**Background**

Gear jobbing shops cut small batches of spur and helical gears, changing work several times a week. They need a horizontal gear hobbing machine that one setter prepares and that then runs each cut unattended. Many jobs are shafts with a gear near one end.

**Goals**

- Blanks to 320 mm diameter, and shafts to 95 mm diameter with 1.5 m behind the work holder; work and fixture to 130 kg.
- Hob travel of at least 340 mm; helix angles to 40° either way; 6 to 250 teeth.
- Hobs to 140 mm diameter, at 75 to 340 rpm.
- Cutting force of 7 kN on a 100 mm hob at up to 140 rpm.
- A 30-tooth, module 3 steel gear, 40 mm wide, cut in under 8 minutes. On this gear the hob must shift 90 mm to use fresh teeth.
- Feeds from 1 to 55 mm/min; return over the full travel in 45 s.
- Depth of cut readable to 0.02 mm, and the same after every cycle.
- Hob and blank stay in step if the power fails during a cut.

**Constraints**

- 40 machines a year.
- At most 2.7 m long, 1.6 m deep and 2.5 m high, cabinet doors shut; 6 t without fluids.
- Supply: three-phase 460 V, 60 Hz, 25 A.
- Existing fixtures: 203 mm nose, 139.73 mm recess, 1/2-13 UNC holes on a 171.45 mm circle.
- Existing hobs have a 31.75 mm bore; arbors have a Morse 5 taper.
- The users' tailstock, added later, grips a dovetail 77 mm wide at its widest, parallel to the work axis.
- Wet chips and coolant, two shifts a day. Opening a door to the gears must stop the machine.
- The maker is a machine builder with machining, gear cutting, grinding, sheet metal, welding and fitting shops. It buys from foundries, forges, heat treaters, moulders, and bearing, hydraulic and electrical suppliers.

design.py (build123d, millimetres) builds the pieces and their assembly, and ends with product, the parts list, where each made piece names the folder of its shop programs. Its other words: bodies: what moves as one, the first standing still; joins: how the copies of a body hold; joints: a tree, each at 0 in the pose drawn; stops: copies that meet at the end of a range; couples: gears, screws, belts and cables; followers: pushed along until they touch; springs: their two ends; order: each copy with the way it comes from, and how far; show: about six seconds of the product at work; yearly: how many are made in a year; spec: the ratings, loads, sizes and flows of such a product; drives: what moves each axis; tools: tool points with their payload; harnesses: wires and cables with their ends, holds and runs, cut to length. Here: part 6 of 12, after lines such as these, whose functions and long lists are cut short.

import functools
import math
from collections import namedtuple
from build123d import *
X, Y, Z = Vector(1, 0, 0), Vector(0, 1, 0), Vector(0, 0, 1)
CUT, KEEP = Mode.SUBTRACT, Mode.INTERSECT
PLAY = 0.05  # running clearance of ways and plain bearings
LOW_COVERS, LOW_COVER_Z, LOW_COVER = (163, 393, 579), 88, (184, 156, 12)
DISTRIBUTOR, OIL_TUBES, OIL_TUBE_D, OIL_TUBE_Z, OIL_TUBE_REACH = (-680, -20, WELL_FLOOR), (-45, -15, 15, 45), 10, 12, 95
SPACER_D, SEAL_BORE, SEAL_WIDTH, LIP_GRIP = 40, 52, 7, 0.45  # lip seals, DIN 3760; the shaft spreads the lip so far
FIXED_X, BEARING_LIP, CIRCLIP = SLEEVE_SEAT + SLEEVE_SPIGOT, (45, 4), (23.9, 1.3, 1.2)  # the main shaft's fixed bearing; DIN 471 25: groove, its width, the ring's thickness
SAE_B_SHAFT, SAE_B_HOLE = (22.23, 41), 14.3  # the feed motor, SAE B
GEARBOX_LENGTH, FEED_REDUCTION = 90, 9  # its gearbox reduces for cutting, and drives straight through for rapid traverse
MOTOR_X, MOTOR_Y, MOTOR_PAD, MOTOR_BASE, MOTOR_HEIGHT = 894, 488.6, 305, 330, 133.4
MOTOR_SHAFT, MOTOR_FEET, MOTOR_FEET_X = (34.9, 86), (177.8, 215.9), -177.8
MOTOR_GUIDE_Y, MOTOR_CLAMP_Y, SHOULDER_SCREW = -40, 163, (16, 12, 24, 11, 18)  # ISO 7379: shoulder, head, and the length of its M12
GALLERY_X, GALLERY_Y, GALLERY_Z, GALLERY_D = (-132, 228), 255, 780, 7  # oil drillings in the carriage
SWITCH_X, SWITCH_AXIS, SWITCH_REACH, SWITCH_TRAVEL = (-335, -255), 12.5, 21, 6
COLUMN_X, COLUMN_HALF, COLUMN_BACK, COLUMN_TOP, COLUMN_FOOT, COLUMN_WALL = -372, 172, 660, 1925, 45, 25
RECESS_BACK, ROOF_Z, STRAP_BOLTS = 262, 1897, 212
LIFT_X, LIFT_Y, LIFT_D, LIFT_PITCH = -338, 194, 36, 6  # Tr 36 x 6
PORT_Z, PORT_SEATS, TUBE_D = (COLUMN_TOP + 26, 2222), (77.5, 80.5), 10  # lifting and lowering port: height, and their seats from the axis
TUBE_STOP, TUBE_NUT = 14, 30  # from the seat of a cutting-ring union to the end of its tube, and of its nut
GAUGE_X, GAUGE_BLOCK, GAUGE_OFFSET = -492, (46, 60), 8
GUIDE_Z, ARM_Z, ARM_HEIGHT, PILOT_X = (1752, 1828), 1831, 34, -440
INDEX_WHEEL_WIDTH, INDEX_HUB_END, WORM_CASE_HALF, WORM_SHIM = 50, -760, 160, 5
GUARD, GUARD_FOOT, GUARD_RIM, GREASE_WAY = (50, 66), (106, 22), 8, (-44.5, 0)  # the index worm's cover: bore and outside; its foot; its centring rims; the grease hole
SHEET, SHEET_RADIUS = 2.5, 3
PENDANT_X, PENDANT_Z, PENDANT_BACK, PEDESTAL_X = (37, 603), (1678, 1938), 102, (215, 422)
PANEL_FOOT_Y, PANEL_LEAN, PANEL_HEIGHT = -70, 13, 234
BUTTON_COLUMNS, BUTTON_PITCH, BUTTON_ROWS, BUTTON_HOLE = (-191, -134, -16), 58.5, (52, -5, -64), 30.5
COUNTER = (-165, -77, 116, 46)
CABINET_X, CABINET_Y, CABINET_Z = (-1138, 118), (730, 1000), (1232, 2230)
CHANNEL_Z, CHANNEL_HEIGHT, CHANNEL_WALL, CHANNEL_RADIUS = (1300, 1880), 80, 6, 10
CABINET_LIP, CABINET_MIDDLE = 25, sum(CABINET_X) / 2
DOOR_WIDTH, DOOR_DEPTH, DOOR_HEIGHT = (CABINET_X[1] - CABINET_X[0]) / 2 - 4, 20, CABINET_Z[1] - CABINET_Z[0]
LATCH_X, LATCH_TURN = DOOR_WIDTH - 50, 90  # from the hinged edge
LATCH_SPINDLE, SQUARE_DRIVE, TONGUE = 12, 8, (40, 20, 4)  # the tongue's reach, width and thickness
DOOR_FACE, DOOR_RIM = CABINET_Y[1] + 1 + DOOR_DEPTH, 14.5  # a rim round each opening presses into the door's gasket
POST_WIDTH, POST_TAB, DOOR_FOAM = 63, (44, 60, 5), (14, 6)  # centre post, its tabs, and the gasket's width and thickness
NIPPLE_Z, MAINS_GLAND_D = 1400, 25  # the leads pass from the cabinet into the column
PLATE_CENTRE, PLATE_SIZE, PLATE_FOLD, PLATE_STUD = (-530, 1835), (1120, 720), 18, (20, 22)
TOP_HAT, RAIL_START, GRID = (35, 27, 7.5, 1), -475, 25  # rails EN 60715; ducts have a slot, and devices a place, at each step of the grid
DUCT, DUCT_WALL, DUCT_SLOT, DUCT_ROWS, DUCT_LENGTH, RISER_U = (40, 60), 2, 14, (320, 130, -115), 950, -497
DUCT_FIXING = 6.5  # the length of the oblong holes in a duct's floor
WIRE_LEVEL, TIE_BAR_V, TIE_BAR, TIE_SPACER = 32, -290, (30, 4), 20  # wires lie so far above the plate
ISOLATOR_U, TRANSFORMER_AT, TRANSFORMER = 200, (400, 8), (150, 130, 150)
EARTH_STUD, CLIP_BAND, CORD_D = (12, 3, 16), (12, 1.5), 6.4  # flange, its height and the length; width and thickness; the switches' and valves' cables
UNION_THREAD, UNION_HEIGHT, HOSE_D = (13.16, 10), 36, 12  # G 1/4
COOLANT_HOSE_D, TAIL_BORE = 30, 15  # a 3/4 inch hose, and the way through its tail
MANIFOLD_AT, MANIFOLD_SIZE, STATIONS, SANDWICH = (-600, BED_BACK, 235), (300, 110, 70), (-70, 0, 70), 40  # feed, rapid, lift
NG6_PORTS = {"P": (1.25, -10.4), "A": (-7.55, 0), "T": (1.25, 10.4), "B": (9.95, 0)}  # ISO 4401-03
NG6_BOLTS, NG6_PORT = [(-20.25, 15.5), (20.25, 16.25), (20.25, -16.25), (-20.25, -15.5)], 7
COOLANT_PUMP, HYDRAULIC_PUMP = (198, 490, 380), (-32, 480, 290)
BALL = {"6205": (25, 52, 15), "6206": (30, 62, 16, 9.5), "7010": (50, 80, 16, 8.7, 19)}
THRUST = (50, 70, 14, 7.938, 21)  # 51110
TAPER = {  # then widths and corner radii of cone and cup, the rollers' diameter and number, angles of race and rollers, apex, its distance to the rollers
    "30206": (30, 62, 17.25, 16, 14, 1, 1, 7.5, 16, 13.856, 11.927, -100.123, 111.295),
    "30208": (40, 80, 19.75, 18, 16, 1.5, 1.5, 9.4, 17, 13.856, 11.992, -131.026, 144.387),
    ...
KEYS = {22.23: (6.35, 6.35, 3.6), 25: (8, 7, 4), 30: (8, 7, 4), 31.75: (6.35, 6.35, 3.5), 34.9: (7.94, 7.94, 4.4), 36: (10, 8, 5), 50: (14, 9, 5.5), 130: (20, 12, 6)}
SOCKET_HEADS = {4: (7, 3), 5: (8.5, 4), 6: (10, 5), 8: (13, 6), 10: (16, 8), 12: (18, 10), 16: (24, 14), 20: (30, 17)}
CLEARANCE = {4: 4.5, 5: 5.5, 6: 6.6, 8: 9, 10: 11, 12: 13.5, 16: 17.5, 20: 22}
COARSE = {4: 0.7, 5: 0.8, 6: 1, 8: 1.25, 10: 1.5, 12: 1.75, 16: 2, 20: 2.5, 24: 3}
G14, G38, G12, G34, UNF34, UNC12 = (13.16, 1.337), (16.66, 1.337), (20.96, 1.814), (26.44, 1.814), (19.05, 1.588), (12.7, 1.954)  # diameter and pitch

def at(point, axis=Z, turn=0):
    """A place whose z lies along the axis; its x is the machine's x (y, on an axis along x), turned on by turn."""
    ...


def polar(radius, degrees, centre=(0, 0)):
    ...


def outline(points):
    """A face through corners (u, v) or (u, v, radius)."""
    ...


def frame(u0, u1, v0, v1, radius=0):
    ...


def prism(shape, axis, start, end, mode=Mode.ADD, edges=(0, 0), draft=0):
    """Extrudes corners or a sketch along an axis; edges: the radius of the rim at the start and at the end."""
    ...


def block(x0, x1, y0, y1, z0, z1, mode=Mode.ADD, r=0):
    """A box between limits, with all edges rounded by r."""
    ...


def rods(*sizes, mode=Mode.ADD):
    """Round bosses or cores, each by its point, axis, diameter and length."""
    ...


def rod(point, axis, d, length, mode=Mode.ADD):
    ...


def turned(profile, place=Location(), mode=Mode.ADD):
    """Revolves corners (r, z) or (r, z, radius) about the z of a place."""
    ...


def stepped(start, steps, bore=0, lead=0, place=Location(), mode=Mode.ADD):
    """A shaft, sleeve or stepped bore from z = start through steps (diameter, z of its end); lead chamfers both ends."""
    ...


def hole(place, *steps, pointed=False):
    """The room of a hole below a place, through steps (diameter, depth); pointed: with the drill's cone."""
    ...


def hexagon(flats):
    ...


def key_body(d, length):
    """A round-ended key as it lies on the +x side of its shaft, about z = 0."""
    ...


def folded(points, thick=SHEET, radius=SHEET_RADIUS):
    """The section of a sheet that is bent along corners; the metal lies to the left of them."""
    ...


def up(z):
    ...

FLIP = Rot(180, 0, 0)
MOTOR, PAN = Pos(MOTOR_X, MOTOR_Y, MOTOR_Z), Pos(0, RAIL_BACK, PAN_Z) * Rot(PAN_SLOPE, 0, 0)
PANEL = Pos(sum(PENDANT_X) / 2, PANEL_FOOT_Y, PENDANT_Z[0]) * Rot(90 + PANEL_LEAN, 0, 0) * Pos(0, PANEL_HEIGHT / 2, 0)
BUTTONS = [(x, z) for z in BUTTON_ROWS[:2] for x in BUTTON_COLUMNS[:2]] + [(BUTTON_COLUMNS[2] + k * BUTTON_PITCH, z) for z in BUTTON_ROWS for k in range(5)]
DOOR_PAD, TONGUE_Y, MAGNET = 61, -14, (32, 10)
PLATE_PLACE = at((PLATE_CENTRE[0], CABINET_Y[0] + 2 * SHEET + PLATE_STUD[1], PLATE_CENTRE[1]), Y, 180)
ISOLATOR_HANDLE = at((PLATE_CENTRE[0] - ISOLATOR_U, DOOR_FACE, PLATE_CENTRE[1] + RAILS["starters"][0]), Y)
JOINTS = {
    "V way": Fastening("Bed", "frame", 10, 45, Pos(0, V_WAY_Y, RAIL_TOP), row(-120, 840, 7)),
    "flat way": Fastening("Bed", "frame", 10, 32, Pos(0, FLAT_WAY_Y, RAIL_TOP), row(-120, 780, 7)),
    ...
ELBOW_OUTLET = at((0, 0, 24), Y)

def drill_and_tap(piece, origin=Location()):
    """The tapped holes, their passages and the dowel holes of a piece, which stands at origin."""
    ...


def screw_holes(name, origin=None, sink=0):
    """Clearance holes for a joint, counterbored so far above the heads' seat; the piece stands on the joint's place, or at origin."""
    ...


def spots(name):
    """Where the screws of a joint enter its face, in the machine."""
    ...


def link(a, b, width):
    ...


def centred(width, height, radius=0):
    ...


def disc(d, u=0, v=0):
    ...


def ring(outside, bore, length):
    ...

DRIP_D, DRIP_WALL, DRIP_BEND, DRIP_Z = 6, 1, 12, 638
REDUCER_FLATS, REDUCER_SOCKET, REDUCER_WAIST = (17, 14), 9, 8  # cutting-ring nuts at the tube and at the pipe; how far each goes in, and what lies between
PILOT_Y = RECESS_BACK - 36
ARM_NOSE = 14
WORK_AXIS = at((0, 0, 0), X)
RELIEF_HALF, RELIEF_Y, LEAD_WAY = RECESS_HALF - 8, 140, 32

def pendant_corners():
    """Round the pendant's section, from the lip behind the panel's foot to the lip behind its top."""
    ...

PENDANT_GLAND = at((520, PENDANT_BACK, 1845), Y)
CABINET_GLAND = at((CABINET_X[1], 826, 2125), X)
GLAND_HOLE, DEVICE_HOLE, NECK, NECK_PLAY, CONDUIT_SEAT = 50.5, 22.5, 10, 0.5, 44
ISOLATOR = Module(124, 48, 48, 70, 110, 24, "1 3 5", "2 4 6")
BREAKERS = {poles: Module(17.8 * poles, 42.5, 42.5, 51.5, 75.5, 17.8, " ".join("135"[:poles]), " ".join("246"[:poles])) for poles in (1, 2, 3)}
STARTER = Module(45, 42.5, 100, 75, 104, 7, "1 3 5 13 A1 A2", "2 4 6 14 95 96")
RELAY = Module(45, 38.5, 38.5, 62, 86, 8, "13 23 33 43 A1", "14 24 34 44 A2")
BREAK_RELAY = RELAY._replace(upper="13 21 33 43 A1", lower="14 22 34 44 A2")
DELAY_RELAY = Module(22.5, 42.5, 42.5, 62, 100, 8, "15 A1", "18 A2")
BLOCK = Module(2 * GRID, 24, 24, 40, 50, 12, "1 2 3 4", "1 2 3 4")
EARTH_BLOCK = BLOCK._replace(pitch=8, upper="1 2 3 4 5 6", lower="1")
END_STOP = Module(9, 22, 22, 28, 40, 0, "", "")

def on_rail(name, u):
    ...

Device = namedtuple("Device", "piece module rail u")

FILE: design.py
GEAR = {
    "KT2": Device("Delay relay", DELAY_RELAY, "breakers", -400),  # the carriage waits until the work slide is up
    "F7": Device("Control breaker", BREAKERS[1], "breakers", -300),  # outlet
    "F6": Device("Control breaker", BREAKERS[1], "breakers", -275),  # lubricator
    "F5": Device("Control breaker", BREAKERS[1], "breakers", -250),  # controls
    "F4": Device("Primary breaker", BREAKERS[2], "breakers", -175),  # transformer
    "F3": Device("Pump breaker", BREAKERS[3], "breakers", -100),  # coolant
    "F2": Device("Pump breaker", BREAKERS[3], "breakers", -25),  # hydraulics
    "F1": Device("Motor breaker", BREAKERS[3], "breakers", 50),
    "KA4": Device("Control relay", RELAY, "starters", -300),  # the carriage is clear of its right dog
    "KA3": Device("Breaking relay", BREAK_RELAY, "starters", -250),  # and of its left dog
    "KA2": Device("Breaking relay", BREAK_RELAY, "starters", -200),  # return
    "KA1": Device("Control relay", RELAY, "starters", -150),  # cycle
    "K4": Device("Pump starter", STARTER, "starters", -75),  # lubricator
    "K3": Device("Coolant starter", STARTER, "starters", -25),
    "K2": Device("Pump starter", STARTER, "starters", 25),  # hydraulics
    "K1": Device("Motor starter", STARTER, "starters", 75),
    "Q1": Device("Isolator", ISOLATOR, "starters", ISOLATOR_U),  # its handle is 1875 above the floor
    # X1 hydraulic pump, X2 to X6 pendant, X7 main motor, X8 coolant pump, X9 lubricator, X10 to X12 valves, X13 limit switches, X14 door switches, X15 mains
    **{f"X{k}": Device("Terminal block", BLOCK, "terminals", u) for k, u in enumerate([*range(-425, -150, BLOCK.width), *range(-25, 400, BLOCK.width)], 1)},
    "XE": Device("Earth block", EARTH_BLOCK, "terminals", 425),
}
END_STOPS = [GEAR[tag].u + side * (BLOCK.width + END_STOP.width) / 2 for tag, side in (("X1", -1), ("X6", 1), ("X7", -1), ("XE", 1))]
MAINS_SPOT = on_rail(*GEAR["X15"][2:]) * up(WIRE_LEVEL)
MAINS_GLAND = at((MAINS_SPOT.position.X, MAINS_SPOT.position.Y, CABINET_Z[0]), -Z)


def make_pendant_shell():
    with BuildPart() as shell:
        prism(folded(pendant_corners()), "x", PENDANT_X[0] + SHEET, PENDANT_X[1] - SHEET)
        rod(PENDANT_GLAND.position, -Y, GLAND_HOLE, SHEET, CUT)
        rod(JOINTS["pendant"].place.position, Z, LEAD_WAY, SHEET, CUT)
        screw_holes("pendant", Location())
        drill_and_tap("Pendant shell")
    return shell.part


def make_pendant_end():
    with BuildPart() as end:
        prism([(*p, SHEET + SHEET_RADIUS) for p in pendant_corners()[1:-1]], "x", 0, SHEET)
    return end.part


def make_pendant_panel():
    u, v, width, height = COUNTER
    with BuildPart() as panel:
        prism(centred(PENDANT_X[1] - PENDANT_X[0], PANEL_HEIGHT, 4), "z", 0, SHEET)
        with Locations(*BUTTONS):
            Hole(BUTTON_HOLE / 2)
        block(u - width / 2 + 12, u + width / 2 - 12, v - height / 2 + 5, v + height / 2 - 5, 0, SHEET, CUT)
        screw_holes("panel")
        drill_and_tap("Pendant panel", PANEL)
    return panel.part


def make_cabinet_shell():
    """The lips' rims are notched for the jambs and the centre post."""
    (x0, x1), (y0, y1), (z0, z1), end = CABINET_X, CABINET_Y, CABINET_Z, CABINET_LIP + SHEET
    head, sill = z1 - CABINET_LIP, z0 + CABINET_LIP
    with BuildPart() as shell:
        prism(folded([(y1 + DOOR_RIM, head), (y1, head), (y1, z1), (y0, z1), (y0, z0), (y1, z0), (y1, sill), (y1 + DOOR_RIM, sill)]), "x", x0 + SHEET, x1 - SHEET)
        for left, right in ((x0, x0 + end), (CABINET_MIDDLE - POST_WIDTH / 2 - 0.5, CABINET_MIDDLE + POST_WIDTH / 2 + 0.5), (x1 - end, x1)):
            block(left, right, y1 - SHEET, y1 + DOOR_RIM, sill - SHEET_RADIUS, head + SHEET_RADIUS, CUT)
        for k in (1, 2):
            screw_holes(f"cabinet {k}", Location())
        rod((COLUMN_X, y0, NIPPLE_Z), Y, GLAND_HOLE, SHEET, CUT)
        rod(MAINS_GLAND.position, Z, MAINS_GLAND_D + NECK_PLAY, SHEET, CUT)
    return shell.part


TIMER, OUTLET, DRUM_SWITCH, SIDE_ELBOW = (at((CABINET_X[1], y, z), X) for y, z in ((868, 1685), (908, 1340), (885, 1865), (850, 1560)))
CABINET_SIDES = Pos(CABINET_X[0], 0), Pos(CABINET_X[1] - SHEET, 0)


def cabinet_side():
    prism(frame(*CABINET_Y, *CABINET_Z, SHEET + SHEET_RADIUS), "x", 0, SHEET)


def make_cabinet_left():
    with BuildPart() as side:
        cabinet_side()
        drill_and_tap("Cabinet left", CABINET_SIDES[0])
    return side.part


def make_cabinet_right():
    with BuildPart() as side:
        cabinet_side()
        for place, d in ((CABINET_GLAND, GLAND_HOLE), *((device, DEVICE_HOLE) for device in (TIMER, OUTLET, DRUM_SWITCH, SIDE_ELBOW))):
            rod((0, place.position.Y, place.position.Z), X, d, SHEET, CUT)
        drill_and_tap("Cabinet right", CABINET_SIDES[1])
    return side.part


CABINET_DOORS = [Pos(x, DOOR_FACE - DOOR_DEPTH, sum(CABINET_Z) / 2) * Rot(0, turn, 0) for x, turn in zip(CABINET_X, (0, 180))]
OPENING_HEIGHT = DOOR_HEIGHT - 2 * (CABINET_LIP - SHEET_RADIUS)
TONGUE_SEAT = CABINET_Y[1] - SHEET - DOOR_FACE  # the tongues catch behind the centre post
CENTRE_POST = Pos(CABINET_MIDDLE, CABINET_Y[1], sum(CABINET_Z) / 2)


def make_cabinet_door():
    """A pan with four flanges; x runs from the hinged edge."""
    half, corner = DOOR_HEIGHT / 2, SHEET + SHEET_RADIUS
    with BuildPart() as door:
        prism(folded([(DOOR_WIDTH, 0), (DOOR_WIDTH, DOOR_DEPTH), (0, DOOR_DEPTH), (0, 0)]), "z", corner - half, half - corner)
        prism(folded([(0, -half), (DOOR_DEPTH, -half), (DOOR_DEPTH, half), (0, half)]), "x", corner, DOOR_WIDTH - corner)
        rod((LATCH_X, DOOR_DEPTH, 0), -Y, DEVICE_HOLE, SHEET, CUT)
    return door.part


def make_isolator_door():
    with BuildPart() as door:
        add(make_cabinet_door())
        add(hole(CABINET_DOORS[0].inverse() * ISOLATOR_HANDLE, (DEVICE_HOLE, SHEET)), mode=CUT)
        drill_and_tap("Isolator door", CABINET_DOORS[0])
    return door.part


def make_door_gasket():
    """Drawn as cut; the shut door squeezes it by a third"""
    (width, thick), inset = DOOR_FOAM, 2 * CABINET_LIP + SHEET
    with BuildPart() as gasket:
        prism(centred(DOOR_WIDTH - inset + width, DOOR_HEIGHT - inset + width, 4), "z", 0, thick)
        prism(centred(DOOR_WIDTH - inset - width, DOOR_HEIGHT - inset - width, 4), "z", 0, thick, CUT)
    return gasket.part


def make_door_jamb():
    """Lip and rim along each side of the opening"""
    with BuildPart() as jamb:
        prism(folded([(CABINET_LIP, DOOR_RIM), (CABINET_LIP, 0), (SHEET, 0)]), "z", -OPENING_HEIGHT / 2, OPENING_HEIGHT / 2)
    return jamb.part


def make_centre_post():
    """It is screwed in after the mounting plate"""
    side, half = POST_WIDTH / 2, OPENING_HEIGHT / 2 - 0.5
    with BuildPart() as post:
        prism(folded([(-side, DOOR_RIM), (-side, -SHEET), (side, -SHEET), (side, DOOR_RIM)]), "z", -half, half)
        for name in series("post", 2):
            screw_holes(name, CENTRE_POST)
    return post.part


def make_post_tab():
    width, length, thick = POST_TAB
    with BuildPart() as tab:
        prism(frame(-width / 2, width / 2, -18, length - 18, 3), "z", -thick, 0)
        with Locations(*JOINTS["post 1"].pattern):
            Hole(JOINTS["post 1"].size / 2)
    return tab.part


def make_plate_stud():
    """Its collar is welded to the cabinet's back; it carries the mounting plate"""
    with BuildPart() as stud:
        stepped(-PLATE_STUD[1], [(34, 4 - PLATE_STUD[1]), (PLATE_STUD[0], 0)], bore=JOINTS["mounting plate"].size, lead=1)
    return stud.part


def make_mounting_plate():
    (width, height), origin = PLATE_SIZE, PLATE_PLACE
    with BuildPart() as plate:
        prism(folded([(height / 2, -PLATE_FOLD), (height / 2, 0), (-height / 2, 0), (-height / 2, -PLATE_FOLD)]), "x", -width / 2, width / 2)
        screw_holes("mounting plate", origin)
        drill_and_tap("Mounting plate", origin)
    return plate.part


def make_tie_bar():
    """The cables are tied to it below their terminals"""
    with BuildPart() as bar:
        prism(centred(DUCT_LENGTH, TIE_BAR[0], 4), "z", TIE_SPACER, TIE_SPACER + TIE_BAR[1])
        with Locations(*[(device.u, 0, TIE_SPACER) for device in GEAR.values() if device.rail == "terminals"]), GridLocations(18, 0, 2, 1):
            Box(6, 10, 2 * TIE_BAR[1], mode=CUT)
        screw_holes("tie bar")
    return bar.part


def make_cabinet_rail():
    """Box section between column and cabinet; the column's screws go in through its far wall."""
    depth, wall = CABINET_Y[0] - COLUMN_BACK, CHANNEL_WALL
    with BuildPart() as rail:
        x0, x1 = CABINET_X[0] + 5 - COLUMN_X, CABINET_X[1] - 60 - COLUMN_X
        prism(frame(-CHANNEL_HEIGHT / 2, CHANNEL_HEIGHT / 2, 0, depth, CHANNEL_RADIUS), "x", x0, x1)
        prism(frame(wall - CHANNEL_HEIGHT / 2, CHANNEL_HEIGHT / 2 - wall, wall, depth - wall, CHANNEL_RADIUS - wall), "x", x0, x1, CUT)
        screw_holes("channel 1", sink=depth)
        for u, v in JOINTS["cabinet 1"].pattern:
            rod((u, v, depth), -Z, 10, wall, CUT)
        add([hole(JOINTS["channel 1"].place.inverse() * JOINTS[name].place, (JOINTS[name].size, wall)) for name in series("rail clip", 2)], mode=CUT)
    return rail.part


# ---------------------------------------------------------------- bought parts, to their catalogue sizes

@functools.cache
def make_screw(size, length):
    head, socket = SOCKET_HEADS[size]
    with BuildPart() as screw:
        stepped(-length, [(size, 0), (head, size)], lead=size / 14)
        prism(hexagon(socket), "z", size * 0.45, size, CUT)
    return screw.part


def make_set_screw(size, length):
    with BuildPart() as screw:
        stepped(-length, [(size, 0)], lead=size / 6)
        prism(hexagon(size / 2), "z", -size / 3, 0, CUT)
    return screw.part


def make_nut(size, flats, height):
    with BuildPart() as nut:
        prism(hexagon(flats), "z", 0, height)
        rod((0, 0, 0), Z, size, height, CUT)
    return nut.part


def make_lock_nut(size, outside, width, screw=0):
    """screw: the size of a locking screw on +x, which presses a pad into the thread."""
    with BuildPart() as nut:
        stepped(0, [(outside - 10, 2), (outside, width)], size)
        with PolarLocations(outside / 2, 4, 45):
            Box(5, outside / 12, 3 * width, mode=CUT)
        if screw:
            rod((0, 0, width / 2 + 1), X, screw, outside, CUT)
    return nut.part


def locking_thread(size, outside, width, screw):
    return thread(screw, COARSE[screw], (size / 2, 0, width / 2 + 1), (outside / 2, 0, width / 2 + 1), False)


def make_spring_pack(outside, bore, thick, height):
    """Two nested pairs of disc springs, rim to rim, as pressed."""
    cone, middle = height / 2 - 2 * thick, height / 2
    with BuildPart() as pack:
        turned([(bore / 2, 0), (bore / 2 + 1, 0), (outside / 2, cone), (outside / 2, height - cone), (bore / 2 + 1, height), (bore / 2, height),
                (bore / 2, middle + cone), (outside / 2 - 1, middle), (bore / 2, middle - cone)])
    return pack.part


def make_shoulder_screw():
    shoulder, grip, head, height, length = SHOULDER_SCREW
    with BuildPart() as screw:
        stepped(-length, [(12, 0), (shoulder, grip), (head, grip + height)], lead=1)
        prism(hexagon(8), "z", grip + height - 6, grip + height, CUT)
    return screw.part


def make_t_bolt():
    with BuildPart() as bolt:
        prism(centred(28, 28, 3), "z", -10, 0)
        prism(centred(17.6, 17.6, 2), "z", 0, 23)
        stepped(0, [(16, 90)])
    return bolt.part


def make_pin(d, length):
    with BuildPart() as pin:
        stepped(0, [(d, length)], lead=0.8)
    return pin.part


def make_circlip():
    """As it sits in its groove."""
    groove, _, thick = CIRCLIP
    with BuildPart() as clip:
        with BuildSketch():
            add([disc(groove + 4.6, -0.7), outline(frame(groove / 2 - 2, groove / 2 + 4.2, -5.5, 5.5, 1.5))])
            add([disc(groove), outline(frame(0, groove, -1.2, 1.2)), *[disc(2, groove / 2 + 2, v) for v in (-3.4, 3.4)]], mode=CUT)
        extrude(amount=thick)
    return clip.part


def make_ball_ring(name, outer):
    bore, outside, width = BALL[name]
    split = bore + 0.32 * (outside - bore)
    return ring(outside, split + 0.06, width) if outer else ring(split, bore, width)


def make_sealed_ring(name, outer):
    """The inner ring carries the row of balls, which runs in the outer ring's groove; the outer ring carries the two seals."""
    bore, outside, width, ball = BALL[name]
    mean = (bore + outside) / 4
    land, seal_rim = mean - 0.3 * ball, mean + 0.3 * ball
    with BuildPart() as part:
        with BuildSketch(Plane.XZ):
            if outer:
                add([outline(frame(seal_rim, outside / 2, 0, width)), outline(frame(land + 0.03, seal_rim, 0.5, width - 0.5))])
                add(disc(ball + 0.06, mean, width / 2), mode=CUT)
            else:
                add([outline(frame(bore / 2, land, 0, width)), disc(ball, mean, width / 2)])
        revolve(axis=Axis.Z)
    return part.part


def make_angular_ring(name, outer):
    """The outer ring's back lies on z = 0, and it carries the two seals; the inner ring carries balls and cage."""
    bore, outside, width, ball, count = BALL[name]
    mean = (bore + outside) / 4
    with BuildPart() as part:
        with BuildSketch(Plane.XZ):
            if outer:
                add(outline([(mean + 0.2 * ball, 0), (outside / 2, 0), (outside / 2, width), (mean + 0.47 * ball, width), (mean + 0.47 * ball, width / 2), (mean + 0.2 * ball, width / 2)]))
                add(disc(1.04 * ball, mean, width / 2), mode=CUT)
                add([outline(frame(mean - 0.3 * ball + 0.1, mean + 0.5 * ball, z, z + 1)) for z in (0.5, width - 1.5)])
            else:
                add([outline(frame(bore / 2, mean - 0.3 * ball, 0, width)), outline(frame(mean - 0.12 * ball, mean + 0.12 * ball, 0.14 * width, 0.86 * width))])
        revolve(axis=Axis.Z)
        chamfer(part.edges().filter_by(GeomType.CIRCLE).group_by(SortBy.RADIUS)[-1 if outer else 0], 1)
        if not outer:
            with Locations((0, 0, width / 2)), PolarLocations(mean, count):
                Sphere(ball / 2)
    return part.part


def make_taper_ring(name, outer):
    """The cup's back lies on z = 0, the cone's back on z = width; the cone carries rollers and cage."""
    bore, outside, width, cone, cup, cone_corner, cup_corner, roller, count, angle, lean, apex, reach = TAPER[name]
    race = lambda z, degrees: (z - apex) * math.tan(math.radians(degrees))
    with BuildPart() as part:
        if outer:
            turned([(race(0, angle) + 0.04, 0), (outside / 2, 0, cup_corner), (outside / 2, cup), (race(cup, angle) + 0.04, cup)])
        else:
            low, high, long, taper = width - 0.87 * cone, width - 0.19 * cone, 0.68 * cone, math.tan(math.radians(angle - lean))
            small, large = (race(z, 2 * lean - angle) + 0.05 for z in (low, high))
            cage, flare = (bore + outside) / 4 + 0.2 * roller, 0.41 * cone * math.tan(math.radians(lean))
            with Locations((0, 0, (low + high) / 2)):
                Cone(cage - flare, cage + flare, 0.82 * cone)
                Cone(cage - flare - 0.12 * roller, cage + flare - 0.12 * roller, 0.82 * cone, mode=CUT)
            with Locations(*[Rot(0, 0, 360 * k / count) * up(apex) * Rot(0, lean, 0) * up(reach) for k in range(count)]):
                Cone((reach - long / 2) * taper, (reach + long / 2) * taper, long)
            turned([(bore / 2, width - cone), (small + 0.12 * roller, width - cone), (small + 0.12 * roller, low), (small, low), (large, high),
                    (large + 0.35 * roller, high), (large + 0.35 * roller, width), (bore / 2, width, cone_corner)])
    return part.part


def make_thrust_washer(on_shaft):
    """Its back lies on z = 0."""
    bore, outside, height, ball, _ = THRUST
    inner, outer = (bore / 2, outside / 2 - 0.1) if on_shaft else (bore / 2 + 1, outside / 2)
    with BuildPart() as washer:
        turned([(inner, 0, 0.6), (outer, 0, 0.6), (outer, (height - 0.55 * ball) / 2), (inner, (height - 0.55 * ball) / 2)])
        with Locations((0, 0, height / 2 + 0.02 * ball - 0.02)):
            Torus((bore + outside) / 4, 0.52 * ball, mode=CUT)
    return washer.part


def make_thrust_balls():
    bore, outside, _, ball, count = THRUST
    with BuildPart() as balls:
        stepped(-0.175 * ball, [((bore + outside) / 2 + 1.16 * ball, 0.175 * ball)], (bore + outside) / 2 - 1.16 * ball)
        with PolarLocations((bore + outside) / 4, count):
            Sphere(ball / 2)
    return balls.part


def make_u_cup(inside, outside, height):
    """Its heel lies on z = 0, its lips open to +z."""
    half = [(0.5, 0.55), (0.3, 1), (0.12, 1), (0, 0.82), (0.05, 0.4), (0.02, 0.06), (0.07, 0)]
    wall = (outside - inside) / 2
    with BuildPart() as seal:
        turned([(inside / 2 + u * wall, v * height, 0.1 * wall * (u == 0.5)) for u, v in half + [(1 - u, v) for u, v in half[:0:-1]]])
    return seal.part


def make_key(d, length):
    """It lies on z = 0, along x."""
    width, height, _ = KEYS[d]
    with BuildPart() as key:
        with BuildSketch():
            SlotOverall(length, width)
        extrude(amount=height)
        chamfer(key.faces().filter_by(Axis.Z).edges(), 0.3)
    return key.part


def make_main_motor():
    """From the shoulder of its shaft; the terminal box faces the back."""
    core, fins, length = 250, 296, 505
    with BuildPart() as motor:
        turned([(0, 0), (55, 0), (60, -12), (core / 2 + 6, -22, 30), (core / 2 + 6, -85), (core / 2, -85), (core / 2, -385), (core / 2 + 7, -385),
                (core / 2 + 7, -length, 30), (0, -length)], WORK_AXIS)
        add([Rot(angle, 0, 0) * Solid.make_box(290, 6, 30, Plane((-380, -3, fins / 2 - 30))) for angle in range(-130, 131, 10)])
        for side in (-1, 1):
            y = side * MOTOR_FEET[1] / 2
            block(MOTOR_FEET_X - 112, MOTOR_FEET_X + 112, side * 50, y + side * 22, -MOTOR_HEIGHT, 16 - MOTOR_HEIGHT)
            block(MOTOR_FEET_X - 60, MOTOR_FEET_X + 60, side * 55, side * 92, 10 - MOTOR_HEIGHT, -80)
        block(-305, -225, 110, 190, -40, 40)
        block(-332, -198, 182, 264, -76, 76, r=10)
        cable_entry("Main motor", 24)
        block(-270, -200, 15, 85, 100, fins / 2 + 2)
        with Locations(Rot(-48, 0, 0)):  # rail for the rating plate
            block(-440, -95, -14, 14, fins / 2 - 4, fins / 2 + 4)
        with BuildPart():  # ribs of the end shield
            with Locations(*[Rot(angle, 0, 0) for angle in range(-130, 131, 10) if abs(angle) > 55]):
                prism([(-85, core / 2), (-85, core / 2 + 16), (-55, core / 2 + 6), (-55, core / 2)], "y", -3, 3)
        for spot in spots("motor"):
            rod(spot - MOTOR.position, Z, 10.5, 16, CUT)
            rod(spot - MOTOR.position + Z * 16, Z, 22, 300, CUT)
        shaft_room(MOTOR_SHAFT[0], 59, 0, WORK_AXIS)
    return motor.part


# The glands on the terminal boxes of bought units
ENTRY_HEIGHT = 18
ENTRIES = {"Main motor": at((-332, 222, -30), -X), "Coolant pump": at((92, 40, 140), Y), "Hydraulic pump": Pos(0, 135, 230), "Lubricator": at((70, -70, 95), X),
           "Valve": at((-55, 0, 66), -X, 30), "Door switch": at((0, -96, 15.5), -Y), "Limit switch": at((0, -55, 15), -Y), "Feed motor": at((0, -125, 62), -Y)}


def cable_entry(unit, flats):
    with BuildPart() as gland:
        prism(hexagon(flats), "z", 0, ENTRY_HEIGHT / 2)
        stepped(0, [(flats - 2, ENTRY_HEIGHT)], lead=1.5)
    add(ENTRIES[unit] * gland.part)


def shaft_room(d, inside, mouth, place):
    stepped(-inside - PLAY, [(d + 10.1, 15 + PLAY - inside), (d + 0.1, mouth)], place=place, mode=CUT)


def motor_shaft(d, inside, length, key):
    with BuildPart() as shaft:
        stepped(-inside, [(d + 10, 15 - inside), (d, length)], lead=1)
        add(up(length - key / 2 - 4) * key_body(d, key))
    return shaft.part


CASE_DRAIN, FEED_PORTS = (0, -80, GEARBOX_LENGTH + 50), [(u, 61, GEARBOX_LENGTH + 20) for u in (-14, 14)]


def make_feed_motor():
    """The gearbox lies next to the flange; the solenoid on top shifts it to rapid traverse."""
    joint = GEARBOX_LENGTH
    with BuildPart() as motor:
        prism([(-104, 0, 16), (0, -82, 62), (104, 0, 16), (0, 82, 62)], "z", 0, 16)
        turned([(0, -9), (50.75, -9), (50.75, 5), (60, 5), (60, 40), (72, 44), (72, joint - 5, 4), (64, joint), (62, joint + 60, 20), (40, joint + 110), (0, joint + 110)])
        block(-36, 36, -36, 36, joint + 100, joint + 158, r=6)
        rods(((0, 0, 62), -Y, 36, 125), (CASE_DRAIN, Y, 22, 30))
        cable_entry("Feed motor", 17)
        shaft_room(SAE_B_SHAFT[0], 39, 9, FLIP)
        rods(*[((u, v, 0), Z, SAE_B_HOLE, 16) for u, v in JOINTS["feed motor"].pattern], mode=CUT)
        screw_holes("feed motor", sink=joint + 60)
    return motor.part


def finned(d, z0, z1):
    rod((0, 0, z0), Z, d - 24, z1 - z0)
    add([Rot(0, 0, angle) * Solid.make_box(16, 4, z1 - z0 - 90, Plane((d / 2 - 16, -2, z0 + 25))) for angle in range(0, 360, 15)])
    turned([(0, z1 - 65), (d / 2, z1 - 65), (d / 2, z1, 18), (0, z1)])


PUMP_OUTLET = (0, 112, 70)


def make_coolant_pump():
    with BuildPart() as pump:
        stepped(-350, [(136, -290), (60, 0), (180, 10), (100, 60)])
        finned(146, 55, 275)
        rods(((0, 0, 34), Y, 44, PUMP_OUTLET[1] + 22), (PUMP_OUTLET, -Z, COOLANT_HOSE_D + 4, 36))
        block(60, 112, -40, 40, 110, 190, r=5)
        cable_entry("Coolant pump", 20)
        screw_holes("coolant pump")
    return pump.part


STRAINER = at((HYDRAULIC_PUMP[0], HYDRAULIC_PUMP[1] + 48, LOW_COVER_Z), Y)  # behind a rear cover


def make_hydraulic_pump():
    with BuildPart() as unit:
        prism(centred(250, 250, 20), "z", 0, 16)
        stepped(-235, [(96, -110), (170, 0)])
        finned(220, 10, 345)
        block(-45, 45, 95, 160, 130, 230, r=6)
        cable_entry("Hydraulic pump", 32)
        rod((-62, 108, 0), Z, 28, 52)
        add(hole(Pos(HYDRAULIC_PUMP).inverse() * STRAINER, (G34[0], 20)), mode=CUT)
        screw_holes("hydraulic pump")
    return unit.part

def make_valve():
    with BuildPart() as valve:
        block(-32.5, 32.5, -23, 23, 0, 46)
        rod((-106.5, 0, 24), X, 44, 213)
        block(-55, 55, -10, 10, 40, 83.5, r=3)
        cable_entry("Valve", 17)
        screw_holes("valve 2", sink=10)
        add([hole(Pos(spot) * FLIP, (NG6_PORT, 16)) for spot in NG6_PORTS.values()], mode=CUT)
    return valve.part


def make_sandwich(adjuster):
    with BuildPart() as valve:
        block(-38, 38, -23, 23, 0, SANDWICH)
        prism([(y, z + SANDWICH / 2) for y, z in hexagon(22)], "x", -52, 52)
        if adjuster:
            for way in (X, -X):
                stepped(52, [(10, 64), (30, 88)], lead=1, place=at((0, 0, SANDWICH / 2), way))
        for spots_of_holes, d in ((NG6_PORTS.values(), NG6_PORT), (NG6_BOLTS, CLEARANCE[5])):
            add([hole(Pos(*spot, SANDWICH), (d, SANDWICH)) for spot in spots_of_holes], mode=CUT)
    return valve.part


def make_relief_valve():
    with BuildPart() as valve:
        stepped(-28, [(12.7, -22), (11, -13), (UNF34[0], 0), (18, 44), (8, 60)], lead=0.8)
        prism(hexagon(22.2), "z", 0, 16)
        prism(hexagon(13), "z", 44, 50)
        add(hole(up(-28) * FLIP, (7, 5)), mode=CUT)
    return valve.part


def make_pump_union():
    with BuildPart() as union:
        stepped(-11, [(G38[0], 0), (16, 14), (24, UNION_HEIGHT)], lead=1)
        prism(hexagon(22), "z", 0, 9)
        rod((0, 0, -11), Z, 8, 11 + UNION_HEIGHT, CUT)
    return union.part


def make_gallery_plug():
    with BuildPart() as plug:
        stepped(-8, [(10, 0), (14, 3)], lead=0.5)
        prism(hexagon(5), "z", -2, 3, CUT)
    return plug.part


def make_strainer():
    with BuildPart() as strainer:
        stepped(-16, [(G34[0], 12), (64, 20), (60, 112), (64, 120)], lead=1)
        prism(hexagon(36), "z", 0, 12)
        stepped(-16, [(19, 14), (56, 118)], mode=CUT)
    return strainer.part


def make_filler():
    """Elbow with a breather cap, which points to -y."""
    with BuildPart() as filler:
        stepped(-14, [(G34[0], 0), (34, 52)], lead=1)
        prism(hexagon(36), "z", 0, 10)
        stepped(0, [(32, 40), (47, 62)], lead=3, place=at((0, 0, 34), -Y))
        rod((0, 0, -14), Z, 20, 59, CUT)
        rod((0, 0, 34), -Y, 18, 56, CUT)
    return filler.part


def make_cable_gland(size, cable):
    """Its seal is drawn closed on the cable."""
    with BuildPart() as gland:
        stepped(-size / 2 + 1.5, [(size, 0), (size - 1, 10), (size + 1, 24)], lead=1)
        for z in (0, 10):
            prism(hexagon(size + 4), "z", z, z + 7)
        Hole(cable / 2)
    return gland.part


def make_cable_clip(d):
    """A rubber-lined P-clip round a bundle along y; its screw stands at the origin."""
    (width, band), centre = CLIP_BAND, clip_centre(d)
    with BuildPart() as clip:
        block(-width / 2, centre.X, -width / 2, width / 2, 0, 2 * band)
        rod(centre - Y * width / 2, Y, d + 2 * band, width)
        rod(centre - Y * width / 2, Y, d, width, CUT)
        Hole(CLEARANCE[5] / 2)
    return clip.part


def clip_centre(d):
    return Vector(d / 2 + 8, 0, d / 2 + CLIP_BAND[1] + 0.5)


def make_grease_nipple():
    with BuildPart() as nipple:
        turned([(0, -5.5), (3, -5.5), (3, 3), (2.2, 5.5), (3.25, 7.5), (2, 10), (0, 10)])
        prism(hexagon(7), "z", 0, 3)
        rod((0, 0, -5.5), Z, 2, 14, CUT)
    return nipple.part


def make_shaft_seal(shaft_d, outside, width=SEAL_WIDTH):
    """Its air side lies on z = 0."""
    case = [(0, 0), (0, 6.4), (-0.4, 7), (-1.4, 7), (-1.4, 1.5)]
    lip = [(2, 1.5), (2, 4), (3, 4.4), (3, 6.2), (1, 6.2), (-LIP_GRIP, 5.2), (-LIP_GRIP, 4.6), (0.8, 2.5), (0.8, 0)]
    with BuildPart() as seal:
        turned([(d / 2 + u * width / SEAL_WIDTH, v * width / SEAL_WIDTH) for d, section in ((outside, case), (shaft_d, lip)) for u, v in section])
    return seal.part


GUARD_ENDS = [JOINTS["guard foot"].place * up(GUARD_FOOT[1]), JOINTS["worm cap 2"].place * up(WORM_SHIM + 12)]


def make_worm_guard(coils=6):
    """Its coils slide in each other."""
    length, (bore, outside) = (GUARD_ENDS[1].position - GUARD_ENDS[0].position).Z, GUARD
    step = (outside - bore - 4) / (coils - 1)
    with BuildPart() as guard:
        for d, mode in ((bore + 4, Mode.ADD), (bore, CUT)):
            stepped(0, [(d + k * step, length * (k + 1) / coils) for k in range(coils)], mode=mode)
    return guard.part


def make_o_ring(bore, cord):
    with BuildPart() as part:
        Torus((bore + cord) / 2, cord / 2)
    return part.part


def make_door_switch():
    """The head is turned so that the tongue enters from the front; the lead leaves at the foot."""
    with BuildPart() as switch:
        prism(frame(-15.5, 15.5, -96, 0, 2), "z", 0, 31)
        block(-11, 11, TONGUE_Y - 3, TONGUE_Y + 3, 9, 31, CUT)
        cable_entry("Door switch", 19)
        screw_holes("door switch 1", sink=10)
    return switch.part


def make_door_tongue():
    with BuildPart() as tongue:
        prism(centred(36, 14, 2), "z", 0, 2)
        block(-8, 8, -1.5, 1.5, 0, DOOR_PAD - 11)
        block(-4, 4, -2, 2, DOOR_PAD - 22, DOOR_PAD - 15, CUT)
        screw_holes("tongue 1")
    return tongue.part


def make_catch_magnet():
    with BuildPart() as magnet:
        stepped(0, [MAGNET], CLEARANCE[6], 0.5)
        rod((0, 0, MAGNET[1]), -Z, 12, 7, CUT)
    return magnet.part


def bought_box(name, width, height, depth, r=3):
    with BuildPart() as unit:
        prism(centred(width, height, r + 1), "z", 0, depth, edges=(0, r))
        screw_holes(name, sink=depth)
    return unit.part


def make_lubricator():
    with BuildPart() as unit:
        block(-120, 120, -20, 20, 0, 4)
        block(-100, 100, -20, 162, 0, 140, r=8)
        block(-70, 70, -108, -10, 20, 120, r=8)
        cable_entry("Lubricator", 17)
        screw_holes("lubricator")
    return unit.part


OIL_TAIL = 150


def make_oil_distributor():
    with BuildPart() as unit:
        block(-80, 80, -14, 14, 0, 20)
        for u in OIL_TUBES:
            rod((u, 0, OIL_TUBE_Z), Y, OIL_TUBE_D, OIL_TAIL)
            rod((u, -4, OIL_TUBE_Z), -Y, OIL_TUBE_D, 10, CUT)
        screw_holes("oil distributor")
    return unit.part


def make_oil_gauge():
    with BuildPart() as gauge:
        prism(frame(-20, 20, -74, 64, 10), "z", 0, 20, edges=(0, 4))
        block(-24, 24, -52, -8, 5, 42, r=5)
        screw_holes("oil gauge", sink=10)
    return gauge.part


def make_wall_elbow():
    with BuildPart() as elbow:
        prism(centred(60, 30, 12), "z", 0, 6)
        block(-13, 13, -13, 13, 2, 40, r=3)
        screw_holes("wall elbow")
    return elbow.part


def make_limit_switch():
    with BuildPart() as switch:
        prism(frame(-15.5, 15.5, -55, 12, 2), "z", 0, 30)
        for u, v in JOINTS["limit switch 1"].pattern:
            rod((u, v, 0), Z, 4.3, 30, CUT)
        cable_entry("Limit switch", 19)
        rod((0, 12, SWITCH_AXIS), -Y, 8.2, SWITCH_TRAVEL + 9, CUT)
        block(-14, 14, -52, -9, 29.5, 30, CUT)
    return switch.part


def make_switch_plunger():
    with BuildPart() as plunger:
        rod((0, SWITCH_REACH, SWITCH_AXIS), -Y, 8, 17)
    return plunger.part


def make_reducer():
    """The oil tube ends at z = 0."""
    low = -REDUCER_WAIST - REDUCER_SOCKET
    with BuildPart() as reducer:
        rod((0, 0, 0), -Z, 12, REDUCER_WAIST)
        prism(hexagon(REDUCER_FLATS[0]), "z", 0, REDUCER_SOCKET)
        for z0, z1 in ((low, -REDUCER_WAIST), (2 - REDUCER_WAIST, -2)):
            prism(hexagon(REDUCER_FLATS[1]), "z", z0, z1)
        stepped(low, [(DRIP_D, -REDUCER_WAIST), (DRIP_D - 2 * DRIP_WALL, 0), (OIL_TUBE_D, REDUCER_SOCKET)], mode=CUT)
    return reducer.part


def make_hose_union(reach=UNION_THREAD[1]):
    """reach: from the seat inward; a bulkhead union's tail goes on through the wall."""
    tail = [(11, -UNION_THREAD[1])] * (reach > UNION_THREAD[1])
    with BuildPart() as union:
        stepped(-reach, [*tail, (UNION_THREAD[0], 0), (13, 14), (19, UNION_HEIGHT)], lead=1)
        prism(hexagon(19), "z", 0, 9)
        rod((0, 0, -reach), Z, 7, reach + UNION_HEIGHT, CUT)
    return union.part


TAIL_PORTS = [(12, 0, 196), (34, 0, 196)]


def make_hose_elbow():
    corner = ELBOW_OUTLET.position.Z
    with BuildPart() as elbow:
        stepped(-UNION_THREAD[1], [(UNION_THREAD[0], 0), (13, corner)], lead=1)
        prism(hexagon(19), "z", 0, 9)
        block(-8, 8, -8, 8, corner - 8, corner + 8, r=1)
        stepped(0, [(13, 14), (19, UNION_HEIGHT)], lead=1, place=ELBOW_OUTLET)
        rod((0, 0, -UNION_THREAD[1]), Z, 7, UNION_THREAD[1] + corner + 4, CUT)
        rod(ELBOW_OUTLET.position, Y, 6, UNION_HEIGHT, CUT)
    return elbow.part


def make_relief_elbow():
    """Its ball is drawn on its seat."""
    with BuildPart() as elbow:
        add(make_hose_elbow())
        with Locations((0, 0, 4)):
            Sphere(4)
    return elbow.part


def make_meter_union():
    """Its orifice lies in the threaded end."""
    with BuildPart() as union:
        add(make_hose_union())
        stepped(-UNION_THREAD[1], [(8, 4 - UNION_THREAD[1])], JET_BORE)
    return union.part


JET_BORE = 0.5


def make_oil_jet():
    with BuildPart() as jet:
        add(make_set_screw(5, 5))
        Hole(JET_BORE / 2)
    return jet.part


def make_drain_cock():
    with BuildPart() as cock:
        stepped(-14, [(G34[0], 0), (28, 48)], lead=1)
        prism(hexagon(32), "z", 0, 12)
        rods(((0, 0, 32), Y, 22, 20), ((0, 0, 32), Y, 9, 30), ((-22, 30, 32), X, 10, 44), ((0, 0, 36), -Y, 20, 32))
        rod((0, 0, -14), Z, 18, 32, CUT)
    return cock.part


def make_breather():
    with BuildPart() as breather:
        stepped(-UNION_THREAD[1], [(UNION_THREAD[0], 0), (15, 14)], lead=1)
        prism(hexagon(17), "z", 0, 6)
        rod((0, 0, -UNION_THREAD[1]), Z, GALLERY_D, UNION_THREAD[1] + 11, CUT)
        rod((-10, 0, 9), X, 3, 20, CUT)
    return breather.part


def make_tail_cylinder():
    """The tailstock is not fitted; its cylinder is parked on the drip pan."""
    with BuildPart() as cylinder:
        prism(centred(144, 36, 6), "z", 0, 8)
        block(-18, 18, -10, 10, 8, 60)
        turned([(0, -22), (56, -22, 8), (56, 22, 8), (0, 22)], at((0, 0, 108), Y))
        block(-30, 26, -16, 16, 150, 186, r=4)
        rod((-52, 0, 176), X, 22, 98)
        for spot in TAIL_PORTS:
            rod(spot, -Z, 17, 20)
        screw_holes("tail cylinder")
    return cylinder.part


PILOT_OUTLET = (0, 14, 68)  # the mouth of the drain's banjo


BURST_LENGTH = LIFT_X - PORT_SEATS[0] - GAUGE_X - GAUGE_BLOCK[0] / 2


def make_tube_union(reach=UNION_THREAD[1]):
    """DIN 2353, with its nut and cutting ring."""
    tail = [(11, -UNION_THREAD[1])] * (reach > UNION_THREAD[1])
    with BuildPart() as union:
        stepped(-reach, [*tail, (UNION_THREAD[0], 0), (16, TUBE_NUT)], lead=1)
        for z0, z1 in ((0, 9), (TUBE_STOP, TUBE_NUT - 1)):
            prism(hexagon(19), "z", z0, z1)
        stepped(-reach, [(GALLERY_D, TUBE_STOP), (TUBE_D, TUBE_NUT)], mode=CUT)
    return union.part


def make_burst_valve():
    """Screwed into the cylinder's lifting port: it shuts if the line breaks, and the work slide stays up."""
    with BuildPart() as valve:
        stepped(-UNION_THREAD[1], [(UNION_THREAD[0], 0), (16, BURST_LENGTH), (UNION_THREAD[0], BURST_LENGTH + UNION_THREAD[1])], GALLERY_D, 1)
        for z0, z1 in ((0, 26), (BURST_LENGTH - 16, BURST_LENGTH)):
            prism(hexagon(19), "z", z0, z1)
    return valve.part


PILOT_STEM, STEM_FOOT = 12, 1700  # its lower end


def make_pilot_stem():
    """About the arm's underside; its shoulder and a nut hold it in the arm."""
    with BuildPart() as stem:
        stepped(STEM_FOOT - ARM_Z, [(PILOT_STEM - PLAY, 0), (8, ARM_NOSE + 9)], lead=0.8)
    return stem.part


def make_pilot_valve():
    axis, foot = at((0, 0, RECESS_BACK - PILOT_Y), Y), STEM_FOOT - JOINTS["pilot valve"].place.position.Z
    with BuildPart() as valve:
        prism(centred(86, 98, 10), "z", 0, 12)
        block(-20, 20, -45, 45, 5, 36)
        stepped(-105, [(20, -80), (52, -46), (44, 46), (34, 90)], place=axis)
        rods(((0, 0, PILOT_OUTLET[2] + 8), -Z, 16, 36), (PILOT_OUTLET, -Y, 12, PILOT_OUTLET[1]))
        stepped(foot - 2, [(PILOT_STEM, 90)], place=axis, mode=CUT)
        screw_holes("pilot valve")
    return valve.part


def make_arm_grip():
    with BuildPart() as grip:
        turned([(0, -12), (4, -12), (4, 0), (7, 0), (10, 50, 60), (9, 75, 7), (0, 75)])
    return grip.part


def make_gauge():
    with BuildPart() as gauge:
        stepped(-12, [(13.16, 0), (18, 20)])
        turned([(0, -14), (32, -14), (32, 16, 4), (0, 16)], at((0, 0, 44), -Y))
    return gauge.part


def make_arm_valve():
    with BuildPart() as valve:
        block(-46, 46, -26, 26, 0, 60, r=4)
        rod((-70, 6, 32), X, 40, 140)
        rod((-38, 20, 32), Y, 20, 80)
        rod((10, 20, 32), Y, 26, 30)
        rod((-4, -20, 40), -Y, 18, 50)
        screw_holes("arm valve", sink=10)
    return valve.part


def make_plug(thread, flats, depth):
    with BuildPart() as plug:
        stepped(-depth, [(thread, 0), (flats * 1.25, 4)])
        prism(hexagon(flats), "z", 4, 14)
    return plug.part


def panel_device(hole):
    """The threaded neck of a device that a nut holds in a sheet."""
    stepped(-SHEET - NECK, [(hole - NECK_PLAY, 0)])


def make_button(head_d=24, height=16):
    with BuildPart() as button:
        panel_device(BUTTON_HOLE)
        block(-10, 10, -9, 9, -48, -SHEET - NECK)
        stepped(0, [(39, 9)], lead=1.5)
        turned([(0, 9), (11, 9), (11, height - 7), (head_d / 2, height - 6), (head_d / 2, height, 3), (0, height + 1)] if head_d > 30 else
               [(0, 9), (head_d / 2, 9), (head_d / 2, height, 4), (0, height)])
    return button.part


def make_selector():
    with BuildPart() as selector:
        add(make_button())
        block(-4, 4, -16, 16, 12, 30, r=2)
    return selector.part


def make_counter():
    width, height = COUNTER[2:]
    with BuildPart() as counter:
        block(12.2 - width / 2, width / 2 - 12.2, 5.2 - height / 2, height / 2 - 5.2, -50, 0)
        prism(centred(width, height, 3), "z", 0, 12)
        block(-36, 26, -9, 9, 10, 12, CUT)
        block(34, 42, -10, 10, 12, 16)
        screw_holes("counter", sink=6)
    return counter.part


def make_gland():
    with BuildPart() as gland:
        panel_device(GLAND_HOLE)
        prism(hexagon(66), "z", 0, 14)
        stepped(14, [(58, 36), (68, 66)])
        rod((0, 0, -20), Z, 40, 90, CUT)
        rod((0, 0, CONDUIT_SEAT), Z, 52, 30, CUT)
    return gland.part


def make_side_elbow():
    with BuildPart() as elbow:
        panel_device(DEVICE_HOLE)
        prism(frame(-16, 16, -30, 16, 12), "z", 0, 33, edges=(0, 9))
        rod((0, -20, 16), -Y, 29, 30)
        rod((0, 0, -SHEET - NECK), Z, 17, 34, CUT)
        rod((0, 0, 16), -Y, 16, 50, CUT)
        rod((0, -34, 16), -Y, 24.5, 16, CUT)
    return elbow.part


def make_timer_dial():
    with BuildPart() as timer:
        panel_device(DEVICE_HOLE)
        prism(centred(98, 98, 8), "z", 0, 12)
        stepped(12, [(76, 17), (32, 36)])
    return timer.part


def make_outlet():
    with BuildPart() as outlet:
        panel_device(DEVICE_HOLE)
        prism(centred(58, 104, 5), "z", 0, 40)
        for v in (-20, 20):
            rod((0, v, 40), Z, 32, 3)
    return outlet.part


def make_handle(plate, reach, angle, screwed_by=None):
    """The lever of a switch behind the sheet; the switch's square shaft enters its neck."""
    with BuildPart() as handle:
        panel_device(DEVICE_HOLE)
        prism(centred(*plate, 8), "z", 0, 8)
        rod((0, 0, 8), Z, 30, 30)
        prism(link((0, 0), polar(reach, angle), 16), "z", 26, 40)
        prism(centred(SQUARE_DRIVE + 1, SQUARE_DRIVE + 1), "z", -SHEET - NECK, 0, CUT)
        if screwed_by:
            screw_holes(screwed_by, sink=2)
    return handle.part


def make_latch_plate():
    with BuildPart() as plate:
        panel_device(DEVICE_HOLE)
        prism(centred(44, 150, 8), "z", 0, 8, edges=(0, 2))
        Hole((LATCH_SPINDLE + 2 * PLAY) / 2)
    return plate.part


def make_latch_lever():
    """It turns only with the key in its lock."""
    with BuildPart() as lever:
        stepped(TONGUE_SEAT, [(LATCH_SPINDLE, -SHEET - NECK - 3), (18, -SHEET - NECK - PLAY), (LATCH_SPINDLE, 8 + PLAY), (30, 38)])
        prism(link((0, 0), (0, 60), 16), "z", 26, 40)
        rod((0, 0, 38), Z, 18, 4)
        prism(centred(2, 9), "z", 22, 42, CUT)
        prism(centred(SQUARE_DRIVE, SQUARE_DRIVE), "z", TONGUE_SEAT - TONGUE[2] + 0.5, TONGUE_SEAT)
        rod((0, 0, TONGUE_SEAT - TONGUE[2]), Z, 6, 15, CUT)
    return lever.part


def make_latch_tongue():
    reach, width, thick = TONGUE
    with BuildPart() as tongue:
        prism(frame(-width / 2, reach, -width / 2, width / 2, 6), "z", -thick, 0)
        prism(centred(SQUARE_DRIVE + 2 * PLAY, SQUARE_DRIVE + 2 * PLAY), "z", -thick, 0, CUT)
        for side in (-1, 1):  # ramps that draw the door in
            prism([(side * width / 2, 0), (side * width / 2, -2.5), (side * 3, 0)], "x", 16, reach, CUT)
    return tongue.part


def make_ring(outside, bore, height):
    with BuildPart() as ring:
        stepped(0, [(outside, height)], bore)
    return ring.part


DRUM_BODY, TIMER_BODY = (64, 70), (48, 60)  # side and depth behind the sheet


def make_rear_body(side, depth, decks):
    """The works of a single-hole device; its collar is screwed onto the neck from behind the sheet."""
    with BuildPart() as body:
        stepped(0, [(34, NECK + 2)], DEVICE_HOLE - NECK_PLAY)
        prism(centred(side - 3, side - 3, 6), "z", NECK + 2, depth)
        for k in range(decks):
            pitch = (depth - NECK - 2) / decks
            prism(centred(side, side, 6), "z", depth - (k + 1) * pitch + 1, depth - k * pitch)
    return body.part


def make_conduit_nipple():
    length = CABINET_Y[0] - COLUMN_BACK
    with BuildPart() as nipple:
        turned([(20, -15, 2), (25, -15), (25, 0), (28, 0), (28, length), (25, length), (25, length + SHEET + NECK), (20, length + SHEET + NECK, 2)])
        prism(hexagon(60), "z", length - 14, length)
        rod((0, 0, 0), Z, 40, length, CUT)
    return nipple.part


def make_earth_stud():
    flange, height, length = EARTH_STUD
    with BuildPart() as stud:
        stepped(0, [(flange, height), (6, length)])
    return stud.part


def make_tie_mount():
    with BuildPart() as mount:
        prism(centred(28, 28, 3), "z", 0, 2)
        block(-8, 8, -8, 8, 2, 7)
        block(-8, 8, -3, 3, 2, 5, CUT)
    return mount.part


def make_top_hat_rail(name, length):
    width, channel, height, thick = TOP_HAT
    with BuildPart() as rail:
        block(-length / 2, length / 2, -width / 2, width / 2, height - thick, height)
        block(-length / 2, length / 2, -channel / 2, channel / 2, 0, height)
        block(-length / 2, length / 2, thick - channel / 2, channel / 2 - thick, thick, height, CUT)
        screw_holes(name)
    return rail.part


def make_duct(name, length, mouths=()):
    """mouths: where the fingers of one wall are broken out for another duct."""
    (width, height), reach = DUCT, int(length / 2 - DUCT_SLOT) // GRID
    with BuildPart() as duct:
        block(-length / 2, length / 2, -width / 2, width / 2, 0, height)
        block(-length / 2, length / 2, DUCT_WALL - width / 2, width / 2 - DUCT_WALL, DUCT_WALL, height, CUT)
        for side in (-1, 1):
            block(-length / 2, length / 2, side * (width / 2 - 0.8), side * width / 2, height - 5, height - 3, CUT)
        with Locations((0, 0, 10 + height / 2)), GridLocations(GRID, 0, 2 * reach + 1, 1):
            Box(DUCT_SLOT, width, height, mode=CUT)
        for x in mouths:
            block(x - width / 2, x + width / 2, -width / 2, 0, DUCT_WALL, height, CUT)
        with BuildSketch(), Locations(*JOINTS[name].pattern):
            SlotOverall(DUCT_FIXING, CLEARANCE[JOINTS[name].size])
        extrude(amount=DUCT_WALL, mode=CUT)
    return duct.part


def make_duct_lid(length):
    half, top = DUCT[0] / 2, DUCT[1]
    edge = [(half, top), (half, top - 3.2), (half - 0.6, top - 3.2), (half, top - 4.8), (half + 1.2, top - 4.8), (half + 1.2, top + 1.5)]
    with BuildPart() as lid:
        prism([*edge, *[(-y, z) for y, z in edge[::-1]]], "x", -length / 2, length / 2)
    return lid.part


def terminal_row(marks, pitch):
    """Each terminal's mark, and its place along the row."""
    marks = marks.split()
    return {mark: (k - (len(marks) - 1) / 2) * pitch for k, mark in enumerate(marks)}


def make_module(module):
    """A case that is clipped on a rail along x, with a wire entry and a screw well at each terminal; z = 0 lies under the rail."""
    (rail, _, height, thick), half = TOP_HAT, module.width / 2
    with BuildPart() as case:
        block(-half, half, -module.below, module.above, 2, module.shoulder)
        block(-half, half, 16 - module.above, module.above - 16, module.shoulder, module.front)
        block(-half, half, 0.8 - rail / 2, rail / 2 - 0.8, 0, height, CUT)
        block(-half, half, -rail / 2 - PLAY, rail / 2 + PLAY, height - thick - PLAY, height, CUT)
        for marks, edge, way in ((module.upper, module.above, Y), (module.lower, -module.below, -Y)):
            for x in terminal_row(marks, module.pitch).values():
                rod((x, edge, WIRE_LEVEL), -way, 5.5, 3, CUT)
                rod(Vector(x, edge, module.shoulder) - way * 8, -Z, 5.5, 4, CUT)
    return case.part


def make_breaker(poles):
    module = BREAKERS[poles]
    with BuildPart() as breaker:
        add(make_module(module))
        block(3 - module.width / 2, module.width / 2 - 3, 2, 9, module.front, module.front + 9)
    return breaker.part


def make_relay(module):
    with BuildPart() as relay:
        add(make_module(module))
        block(-6, 6, -4, 4, module.front, module.front + 2)
    return relay.part


def make_starter():
    """A contactor with its overload relay plugged in below."""
    with BuildPart() as starter:
        add(make_relay(STARTER))
        block(-STARTER.width / 2, STARTER.width / 2, 16 - STARTER.below, -STARTER.above - 4, STARTER.shoulder, STARTER.front - 10)
        for x, d in ((-10, 14), (12, 8)):
            rod((x, -65, STARTER.front - 10), Z, d, 3)
    return starter.part
